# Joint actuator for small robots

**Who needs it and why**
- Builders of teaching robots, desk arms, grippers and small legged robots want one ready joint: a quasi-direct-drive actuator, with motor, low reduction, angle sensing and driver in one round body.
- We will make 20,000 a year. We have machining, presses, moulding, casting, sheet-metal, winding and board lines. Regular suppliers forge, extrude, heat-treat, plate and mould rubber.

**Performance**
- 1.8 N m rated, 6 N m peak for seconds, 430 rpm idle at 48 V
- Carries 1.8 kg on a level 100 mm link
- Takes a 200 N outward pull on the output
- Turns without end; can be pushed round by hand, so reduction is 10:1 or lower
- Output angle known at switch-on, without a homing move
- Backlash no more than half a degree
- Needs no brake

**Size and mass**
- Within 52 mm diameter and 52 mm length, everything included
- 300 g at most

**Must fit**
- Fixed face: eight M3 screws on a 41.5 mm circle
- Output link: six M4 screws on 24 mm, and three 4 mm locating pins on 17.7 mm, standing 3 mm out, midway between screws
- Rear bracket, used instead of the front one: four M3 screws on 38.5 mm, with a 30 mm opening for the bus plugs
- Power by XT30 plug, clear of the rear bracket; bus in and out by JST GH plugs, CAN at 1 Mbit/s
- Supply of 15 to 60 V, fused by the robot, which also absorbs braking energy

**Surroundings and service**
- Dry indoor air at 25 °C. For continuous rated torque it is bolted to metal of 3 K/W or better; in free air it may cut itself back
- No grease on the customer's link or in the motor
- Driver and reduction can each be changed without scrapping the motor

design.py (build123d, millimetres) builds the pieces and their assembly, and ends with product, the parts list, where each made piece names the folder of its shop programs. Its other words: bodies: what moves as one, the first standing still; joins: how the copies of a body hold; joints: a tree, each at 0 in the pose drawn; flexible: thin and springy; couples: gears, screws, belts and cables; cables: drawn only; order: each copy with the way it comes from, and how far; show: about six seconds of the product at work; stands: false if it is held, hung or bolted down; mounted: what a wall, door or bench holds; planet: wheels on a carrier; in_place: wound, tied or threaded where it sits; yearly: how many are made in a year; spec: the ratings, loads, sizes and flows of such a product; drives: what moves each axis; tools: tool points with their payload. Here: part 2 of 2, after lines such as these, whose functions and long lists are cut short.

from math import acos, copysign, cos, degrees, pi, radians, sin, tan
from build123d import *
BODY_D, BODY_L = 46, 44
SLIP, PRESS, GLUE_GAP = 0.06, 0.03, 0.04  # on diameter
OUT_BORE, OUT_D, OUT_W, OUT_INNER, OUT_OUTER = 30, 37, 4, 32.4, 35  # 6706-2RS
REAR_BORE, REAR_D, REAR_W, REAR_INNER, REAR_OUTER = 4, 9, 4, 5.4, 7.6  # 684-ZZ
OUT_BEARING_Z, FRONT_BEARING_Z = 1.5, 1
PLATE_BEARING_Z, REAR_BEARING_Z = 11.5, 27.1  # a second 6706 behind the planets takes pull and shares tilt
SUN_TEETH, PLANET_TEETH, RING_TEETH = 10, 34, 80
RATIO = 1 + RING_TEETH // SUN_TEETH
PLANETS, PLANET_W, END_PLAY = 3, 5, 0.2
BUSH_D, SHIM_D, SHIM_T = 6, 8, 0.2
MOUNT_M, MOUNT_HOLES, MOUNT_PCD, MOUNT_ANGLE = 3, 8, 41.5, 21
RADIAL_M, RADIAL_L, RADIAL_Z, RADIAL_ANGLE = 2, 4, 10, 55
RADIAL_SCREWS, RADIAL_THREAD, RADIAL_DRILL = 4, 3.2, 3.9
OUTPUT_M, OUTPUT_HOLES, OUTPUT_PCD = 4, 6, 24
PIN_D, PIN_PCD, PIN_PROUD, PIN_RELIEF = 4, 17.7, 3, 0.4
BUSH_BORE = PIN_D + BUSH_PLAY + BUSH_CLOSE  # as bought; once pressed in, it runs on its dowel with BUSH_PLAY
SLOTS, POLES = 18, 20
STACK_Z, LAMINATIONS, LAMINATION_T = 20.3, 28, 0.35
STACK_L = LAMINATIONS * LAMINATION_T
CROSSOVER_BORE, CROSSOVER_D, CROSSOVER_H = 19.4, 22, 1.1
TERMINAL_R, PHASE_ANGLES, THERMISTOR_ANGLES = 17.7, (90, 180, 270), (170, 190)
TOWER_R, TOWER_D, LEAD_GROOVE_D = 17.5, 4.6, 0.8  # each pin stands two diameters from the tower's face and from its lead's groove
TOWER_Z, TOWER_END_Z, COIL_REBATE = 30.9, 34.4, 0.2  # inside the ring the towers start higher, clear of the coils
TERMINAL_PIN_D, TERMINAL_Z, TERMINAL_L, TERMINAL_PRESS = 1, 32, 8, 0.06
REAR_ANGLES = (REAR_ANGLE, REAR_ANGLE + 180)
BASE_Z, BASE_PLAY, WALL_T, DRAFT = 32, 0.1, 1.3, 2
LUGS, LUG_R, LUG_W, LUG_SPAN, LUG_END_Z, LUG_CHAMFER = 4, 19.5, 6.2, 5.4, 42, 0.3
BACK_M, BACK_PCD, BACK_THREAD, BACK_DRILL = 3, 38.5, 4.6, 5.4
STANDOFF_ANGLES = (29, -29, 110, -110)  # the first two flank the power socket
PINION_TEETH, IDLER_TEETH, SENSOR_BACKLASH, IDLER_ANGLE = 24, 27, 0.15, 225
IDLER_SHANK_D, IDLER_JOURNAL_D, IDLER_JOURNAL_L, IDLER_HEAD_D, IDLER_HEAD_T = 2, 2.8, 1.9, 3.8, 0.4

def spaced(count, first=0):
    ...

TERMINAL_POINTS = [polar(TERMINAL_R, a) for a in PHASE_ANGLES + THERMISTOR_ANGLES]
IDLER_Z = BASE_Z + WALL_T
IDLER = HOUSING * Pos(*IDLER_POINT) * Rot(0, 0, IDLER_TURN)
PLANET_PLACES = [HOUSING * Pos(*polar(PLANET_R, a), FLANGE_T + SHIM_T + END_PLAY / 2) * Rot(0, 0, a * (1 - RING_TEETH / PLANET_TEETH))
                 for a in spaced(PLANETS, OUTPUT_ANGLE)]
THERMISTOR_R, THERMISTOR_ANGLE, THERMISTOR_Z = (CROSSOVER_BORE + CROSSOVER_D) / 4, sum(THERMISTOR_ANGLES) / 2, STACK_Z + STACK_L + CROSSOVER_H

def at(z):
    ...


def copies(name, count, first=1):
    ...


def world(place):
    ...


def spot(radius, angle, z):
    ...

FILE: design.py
def put(*names, way, travel=BODY_L):
    return {"put": list(names), "from": way, "travel": travel}


def outward(angle):
    return [round(a - b, 4) for a, b in zip(spot(1, angle, 0), spot(0, 0, 0))]


def lead(d, angle, *start):
    """From the stator up its tower's groove, and over to the pin that it is wrapped and soldered on."""
    groove, wrap = TOWER_R - TOWER_D / 2, TOWER_END_Z + 0.7
    way = [*start, (groove, angle, BASE_Z), (groove, angle, TOWER_END_Z), (groove + 0.6, angle, wrap), (TERMINAL_R - TERMINAL_PIN_D / 2, angle, wrap)]
    return {"d": d, "finish": "copper", "through": [["housing", spot(*point)] for point in way]}


def output_bearing(k):
    return [f"Output bearing outer ring-{k}", f"Output bearing inner ring-{k}", *copies("Output bearing seal", 2, 2 * k - 1)]


FRONT, REAR = [0, -1, 0], [0, 1, 0]
LEAD_Z = STACK_Z + STACK_L + CROSSOVER_H + 0.2
STACK = copies("Stator lamination", LAMINATIONS)
MAGNETS = copies("Rotor magnet", POLES)
TERMINALS = copies("Terminal pin", len(TERMINAL_POINTS))
BOARD_FRONT = [*copies("Angle sensor", 2), "Power socket-1"]
BOARD_REAR = [*copies("Power transistor", 6), *copies("Bus socket", 2)]
RECEPTACLES = copies("Pin receptacle", len(TERMINAL_POINTS))

product = {
    "name": "Quasi-direct-drive joint actuator, 46 mm, 9:1",
    "yearly": 20000,
    "pieces": {
        "Ring housing": {"folder": "ring_housing", "material": "sintered steel", "finish": "#8f8e88 steel"},
        "Output flange": {"folder": "output_flange", "material": "sintered steel", "finish": "#74736e steel"},
        "Carrier plate": {"folder": "carrier_plate", "material": "sintered steel", "finish": "#74736e steel"},
        "Planet": {"folder": "planet", "material": "sintered steel", "finish": "steel"},
        "Sun shaft": {"folder": "sun_shaft", "material": "case-hardening steel 16MnCr5", "finish": "steel"},
        "Motor shaft": {"folder": "motor_shaft", "material": "case-hardening steel 16MnCr5", "finish": "steel"},  # left soft
        "Rotor cup": {"folder": "rotor_cup", "material": "steel DC01", "finish": "zinc steel"},
        "Stator lamination": {"folder": "lamination", "material": "electrical steel M270-35A", "finish": "steel"},  # insulated by its bonding varnish
        "Terminal ring": {"folder": "terminal_ring", "material": "PBT-GF30", "finish": "white plastic"},
        "Motor shell": {"folder": "motor_shell", "material": "aluminium 6061-T6", "finish": "black paint", "inside": "aluminium"},
        "Motor base": {"folder": "motor_base", "material": "aluminium A380", "finish": "aluminium"},
        "Rear cover": {"folder": "rear_cover", "material": "aluminium A380", "finish": "black paint"},
        "Sensor pinion": {"folder": "sensor_pinion", "material": "PA6", "finish": "white plastic"},
        "Sensor idler": {"folder": "sensor_idler", "material": "PA6", "finish": "white plastic"},
        "Idler pin": {"folder": "idler_pin", "material": "brass C360", "finish": "brass"},
        "Driver board": {"folder": "driver_board", "material": "FR4", "finish": "green plastic"},
        "Thermal pad": {"folder": "thermal_pad", "material": "silicone", "finish": "#7fa6c9 rubber"},  # ceramic-filled, 3 W/mK
        "Output bearing outer ring": {"bought": "ball bearing 6706-2RS 30x37x4", "material": "bearing steel 100Cr6", "finish": "steel", "grams": 3.4},
        "Output bearing inner ring": {"bought": "ball bearing 6706-2RS 30x37x4", "material": "bearing steel 100Cr6", "finish": "steel", "grams": 3.7},
        "Output bearing seal": {"bought": "ball bearing 6706-2RS 30x37x4", "material": "rubber NBR", "finish": "black rubber", "grams": 0.1},
        "Front bearing outer ring": {"bought": "BEARING 623"},
        "Front bearing inner ring": {"bought": "BEARING 623"},
        "Rear bearing outer ring": {"bought": "BEARING 684"},  # slides in its seat under the wave washer's 3 N
        "Rear bearing inner ring": {"bought": "BEARING 684"},
        "Wave washer": {"bought": "wave washer 7.4x8.8x0.1, three waves", "material": "spring steel", "finish": "steel", "grams": 0.02, "flexible": True},
        "Dowel pin": {"bought": "hardened dowel pin 4x16, ground to roller grade G2", "material": "bearing steel 100Cr6", "finish": "steel", "grams": 1.6},
        "Planet bush": {"bought": f"oil-filled sintered bronze bush 4x6x5, bore {BUSH_BORE:g} and outside {BUSH_D + PRESS:g}, both +-0.005",
                        "material": "sintered bronze", "finish": "bronze", "grams": 0.5},  # drawn as bought, before pressing
        "Thrust washer": {"bought": "DIN988 hardened shim washer 4x8x0.2", "material": "spring steel", "finish": "steel", "grams": 0.06},
        "Rotor magnet": {"bought": "NdFeB arc magnet N42SH 5.3x1.4x10, width +0/-0.03, nickel plated", "material": "neodymium", "finish": "nickel", "grams": 0.55},
        "Slot insulation": {"bought": "epoxy resin for slot insulation, class F, 0.1 coat", "material": "resin", "finish": "#2f7a55 plastic", "grams": 0.65},
        "Stator winding": {"bought": "enamelled copper wire 0.35, motor winding of 18 coils x 32 turns, 48 V", "material": "copper", "finish": "copper", "grams": 15},
        "Thermistor": {"bought": "NTC thermistor 10k, glass bead", "material": "glass", "finish": "black plastic", "grams": 0.004},
        "Terminal pin": {"bought": "barbed terminal pin 1x8, 15 A", "material": "brass C360", "finish": "gold", "grams": 0.05},
        "Pin receptacle": {"bought": "solder-in receptacle for a 1 mm pin, 15 A", "material": "brass C360", "finish": "gold", "grams": 0.06},
        "Sensor magnet": {"bought": "MAGNET 6x1.5"},  # N35SH, poled across its diameter
        "Idler magnet": {"bought": "MAGNET 5x1"},  # N35SH, poled across its diameter
        "Angle sensor": {"bought": "MT6701QT magnetic angle sensor, 14 bit, 5 us delay, QFN 3x3", "finish": "black plastic", "grams": 0.03},
        "Power transistor": {"bought": "CSD19537Q3 MOSFET 100 V 50 A", "finish": "black plastic", "grams": 0.04},
        "Power socket": {"bought": "XT30PW-M power connector 15 A", "material": "PA6", "finish": "yellow plastic", "grams": 1.1},
        "Bus socket": {"bought": "JST BM02B-GHS connector", "material": "PA6", "finish": "white plastic", "grams": 0.1},
        # Every screw goes in with medium thread locker, which no join names
        "Ring screw": {"bought": "ISO10642 M2x4", "finish": "blackened steel"},
        "Carrier screw": {"bought": "ISO4762 M2x5"},
        "Cover screw": {"bought": "ISO10642 M2x6", "finish": "blackened steel"},
        "Base screw": {"bought": "ISO7380 M2.5x5", "finish": "blackened steel"},
        "Board screw": {"bought": "ISO4762 M2x5"},
    },
    "bodies": {
        "housing": ["Ring housing-1"],
        "output": ["Output flange-1", *copies("Output bearing inner ring", 2), "Front bearing outer ring-1", "Carrier plate-1",
                   *copies("Dowel pin", PLANETS), *copies("Thrust washer", 2 * PLANETS), *copies("Carrier screw", PLANETS)],
        "rotor": ["Sun shaft-1", "Motor shaft-1", "Rotor cup-1", *MAGNETS, "Front bearing inner ring-1", "Rear bearing inner ring-1", "Sensor pinion-1", "Sensor magnet-1"],
        **{f"planet {k}": [f"Planet-{k}", f"Planet bush-{k}"] for k in range(1, PLANETS + 1)},
        "idler": ["Sensor idler-1", "Idler magnet-1"],
    },
    "joins": [
        *[[ring, "Ring housing-1", "press"] for ring in copies("Output bearing outer ring", 2)],  # each to its shoulder beside the teeth
        ["Output bearing inner ring-1", "Output flange-1", "glue"],  # retaining compound on unoiled seats; the collars back it against push
        ["Output bearing inner ring-2", "Carrier plate-1", "glue"],  # and against pull
        ["Front bearing outer ring-1", "Output flange-1", "press"],  # the shaft slides in its inner ring, so the reducer lifts off
        ["Rear bearing inner ring-1", "Motor shaft-1", "press"],
        ["Sun shaft-1", "Motor shaft-1", "glue"],  # retaining compound, which a puller can break
        *[[pin, "Output flange-1", "press"] for pin in copies("Dowel pin", PLANETS)],
        *[[f"Planet bush-{k}", f"Planet-{k}", "press"] for k in range(1, PLANETS + 1)],
        ["Rotor cup-1", "Motor shaft-1", "press"],  # on the knurl
        *[[magnet, "Rotor cup-1", "glue"] for magnet in MAGNETS],  # north and south in turn
        *[[a, b, "glue"] for a, b in zip(STACK, STACK[1:] + ["Motor base-1"])],  # bonding varnish; the whole stack is glued on the boss
        ["Slot insulation-1", STACK[-1], "glue"],  # fused on
        ["Stator winding-1", "Slot insulation-1", "glue"],  # varnished
        ["Thermistor-1", "Stator winding-1", "glue"],
        ["Terminal ring-1", "Slot insulation-1", "glue"],
        *[[pin, "Terminal ring-1", "press"] for pin in TERMINALS],
        ["Motor base-1", "Motor shell-1", "glue"],  # besides its two screws: the bond carries the stator's heat, and the torque of a rear mounting
        ["Sensor pinion-1", "Motor shaft-1", "glue"],  # on the flat
        ["Idler pin-1", "Motor base-1", "press"],
        ["Sensor magnet-1", "Sensor pinion-1", "glue"],
        ["Idler magnet-1", "Sensor idler-1", "glue"],
        *[[pad, "Rear cover-1", "glue"] for pad in copies("Thermal pad", 3)],  # self-adhesive
        *[[part, "Driver board-1", "solder"] for part in BOARD_FRONT + BOARD_REAR + RECEPTACLES],
    ],
    "joints": [
        {"name": "output", "type": "hinge", "on": "housing", "moves": "output", "at": spot(0, 0, OUT_BEARING_Z + OUT_W / 2), "axis": FRONT},
        {"name": "rotor", "type": "hinge", "on": "housing", "moves": "rotor", "at": spot(0, 0, REAR_BEARING_Z + REAR_W / 2), "axis": FRONT},
        *[{"name": f"planet {k}", "type": "hinge", "on": "output", "moves": f"planet {k}", "at": world(place * at(PLANET_W / 2)), "axis": FRONT}
          for k, place in enumerate(PLANET_PLACES, 1)],
        {"name": "idler", "type": "hinge", "on": "housing", "moves": "idler", "at": world(IDLER * at(IDLER_Z + IDLER_JOURNAL_L / 2)), "axis": FRONT},
    ],
    "couples": [
        *[{"follows": f"planet {k}", "drive": "output", "ratio": -RING_TEETH / PLANET_TEETH, "between": [f"Planet-{k}", "Ring housing-1"], "planet": True}
          for k in range(1, PLANETS + 1)],
        {"follows": "rotor", "drive": "output", "ratio": RATIO, "between": ["Sun shaft-1", "Planet-1"], "planet": True},
        {"follows": "idler", "drive": "rotor", "ratio": -PINION_TEETH / IDLER_TEETH, "between": ["Sensor idler-1", "Sensor pinion-1"]},
    ],
    # The motor gives 0.10 N m an ampere, so 0.25 N m rated and 0.82 N m peak cover a stage of 83% efficiency.
    # Rated torque lasts on a metal mount of 3 K/W or better, which takes the winding's 10 W; in free air the thermistor cuts back to 1.2 N m.
    "drives": [{"joint": "output", "by": ["Stator winding-1", "Rotor cup-1"], "rated": 1.8, "peak": 6, "speed": 430 * 6, "brake": False}],
    "tools": [{"on": "Output flange-1", "at": spot(0, 0, 0), "payload_kg": 1.8}],  # on a level 100 mm link it asks 1.77 N m; the link is the user's
    # Supply rails
    #   48 V bus (15 to 60 V): from the host through the XT30 socket, 2 A at rated load and 6 A at peak. The host fuses it and takes up the braking energy.
    #     A soft-start transistor charges its 74 uF of ceramics over 22 ms, so plugging in doesn't ring.
    #     A 1.5SMBJ60A clamps it under 97 V at 15 A, and its chips, transistors and capacitors are rated 100 V.
    #   12 V, 0.1 A: LM5164 step-down from the bus, for the DRV8353's VM pin and its gate supplies, and for the 3.3 V rail.
    #   3.3 V, 0.15 A: TPS62172 step-down from 12 V, for the STM32G431, both angle sensors and the CAN transceiver.
    # Loads and inputs
    #   Motor, 2.6 A rated and 11 A peak: DRV8353, six 100 V transistors, three shunts; three sleeved 0.6 mm leads to terminals 1 to 3 and their receptacles.
    #   Winding thermistor: divider on an analogue input; two 0.3 mm leads to terminals 4 and 5.
    #   Rotor and idler angle sensors: on the board, read by SSI, no cable.
    #   CAN, 1 Mbit/s: TCAN332, in and out by the two GH sockets.
    #   There is no brake and no fan. The host's stop button cuts the 48 V bus. Over 63 V, under 13 V or on a command timeout
    #     the three low transistors short the winding, which then takes the energy of rotor and load.
    "cables": [
        *[lead(0.6, a, (14.7, a, LEAD_Z)) for a in PHASE_ANGLES],
        *[lead(0.3, a, (THERMISTOR_R, THERMISTOR_ANGLE + side, LEAD_Z), (14.5, a, LEAD_Z)) for a, side in zip(THERMISTOR_ANGLES, (-4, 4))],
    ],
    "order": [
        {"group": "terminals", "steps": [{"put": ["Terminal ring-1"]}, put(*TERMINALS, way=REAR, travel=10)]},
        {"group": "stator", "steps": [
            {"put": STACK[:1]},
            *[put(sheet, way=REAR, travel=5) for sheet in STACK[1:]],
            {"put": ["Slot insulation-1"], "in_place": "poured"},
            {"put": ["Stator winding-1"], "in_place": "wound"},
            put("Thermistor-1", way=REAR, travel=5),
            put("@terminals", way=REAR, travel=10)]},  # the leads are soldered now, on top of the towers, open from all sides
        {"group": "rotor", "steps": [
            {"put": ["Motor shaft-1"]},
            put("Rotor cup-1", way=FRONT),
            *[put(magnet, way=REAR) for magnet in MAGNETS],  # each between two fingers of the comb, which stays in until the glue has set
            put("Rear bearing inner ring-1", "Rear bearing outer ring-1", way=REAR),
            put("Sun shaft-1", way=FRONT)]},  # then balanced
        {"group": "motor", "steps": [
            {"put": ["Motor base-1"]},
            put("@stator", way=FRONT),
            put("Wave washer-1", way=FRONT),
            put("@rotor", way=FRONT)]},
        *[{"group": f"planet {k}", "steps": [{"put": [f"Planet-{k}"]}, put(f"Planet bush-{k}", way=REAR, travel=10)]} for k in range(1, PLANETS + 1)],
        {"group": "flange", "steps": [
            {"put": ["Output flange-1"]},
            put(*copies("Dowel pin", PLANETS), way=FRONT),
            put("Front bearing outer ring-1", "Front bearing inner ring-1", way=REAR)]},
        {"group": "reducer", "steps": [
            {"put": ["Ring housing-1"]},
            put(*output_bearing(1), way=FRONT),
            put("@flange", way=FRONT),
            put(*copies("Thrust washer", PLANETS), way=REAR),
            *[put(f"@planet {k}", way=REAR) for k in range(1, PLANETS + 1)],  # each is turned into the ring's teeth in plain view, then greased
            put(*copies("Thrust washer", PLANETS, PLANETS + 1), way=REAR),
            put(*output_bearing(2), way=REAR),
            put("Carrier plate-1", way=REAR),
            put(*copies("Carrier screw", PLANETS), way=REAR)]},
        {"group": "driver", "steps": [{"put": ["Driver board-1"]}, put(*BOARD_FRONT, way=FRONT, travel=10), put(*BOARD_REAR, way=REAR, travel=10)]},
        {"group": "cover", "steps": [{"put": ["Rear cover-1"]}, put(*copies("Thermal pad", 3), way=FRONT, travel=10)]},
        {"put": ["Motor shell-1"]},
        put("@motor", way=REAR),
        *[put(screw, way=outward(a), travel=10) for screw, a in zip(copies("Base screw", 2), REAR_ANGLES)],
        put("@reducer", way=FRONT),  # the spigot centres it first; it sinks home by its own weight as the flange is turned
        *[put(screw, way=outward(a), travel=10) for screw, a in zip(copies("Ring screw", RADIAL_SCREWS), spaced(RADIAL_SCREWS, RADIAL_ANGLE))],
        put("Sensor idler-1", way=REAR),
        put("Idler pin-1", way=REAR),
        put("Sensor pinion-1", way=REAR),
        put("Sensor magnet-1", "Idler magnet-1", way=REAR),
        put("@driver", way=REAR),
        put(*RECEPTACLES, way=REAR, travel=10),  # slid onto the pins, and soldered to the board once it is screwed down; it then unplugs with them
        put(*copies("Board screw", len(STANDOFF_ANGLES)), way=REAR),
        put("@cover", way=REAR),
        put(*copies("Cover screw", LUGS), way=REAR),
    ],
    "show": [
        {"move": {"output": 90}, "seconds": 1.2},
        {"move": {"output": -90}, "seconds": 1.5},
        {"move": {"output": 360}, "seconds": 2, "steady": True},
        {"move": {"output": 0}, "seconds": 1.5},
    ],
    "stands": False,
    "mounted": ["Ring housing-1"],
    "spec": {"size": [BODY_D, BODY_L + PIN_PROUD, BODY_D], "grams": 242, "volts": 48,
             "mates": [["Ring housing-1", f"PCD {MOUNT_PCD}"], ["Output flange-1", f"PCD {OUTPUT_PCD}"], ["Output flange-1", f"PCD {PIN_PCD}"],
                       ["Rear cover-1", f"PCD {BACK_PCD}"]],
             "loads": [{"joint": "output", "newton_metres": 6}, {"on": "Output flange-1", "newtons": 200, "way": FRONT}]},
}
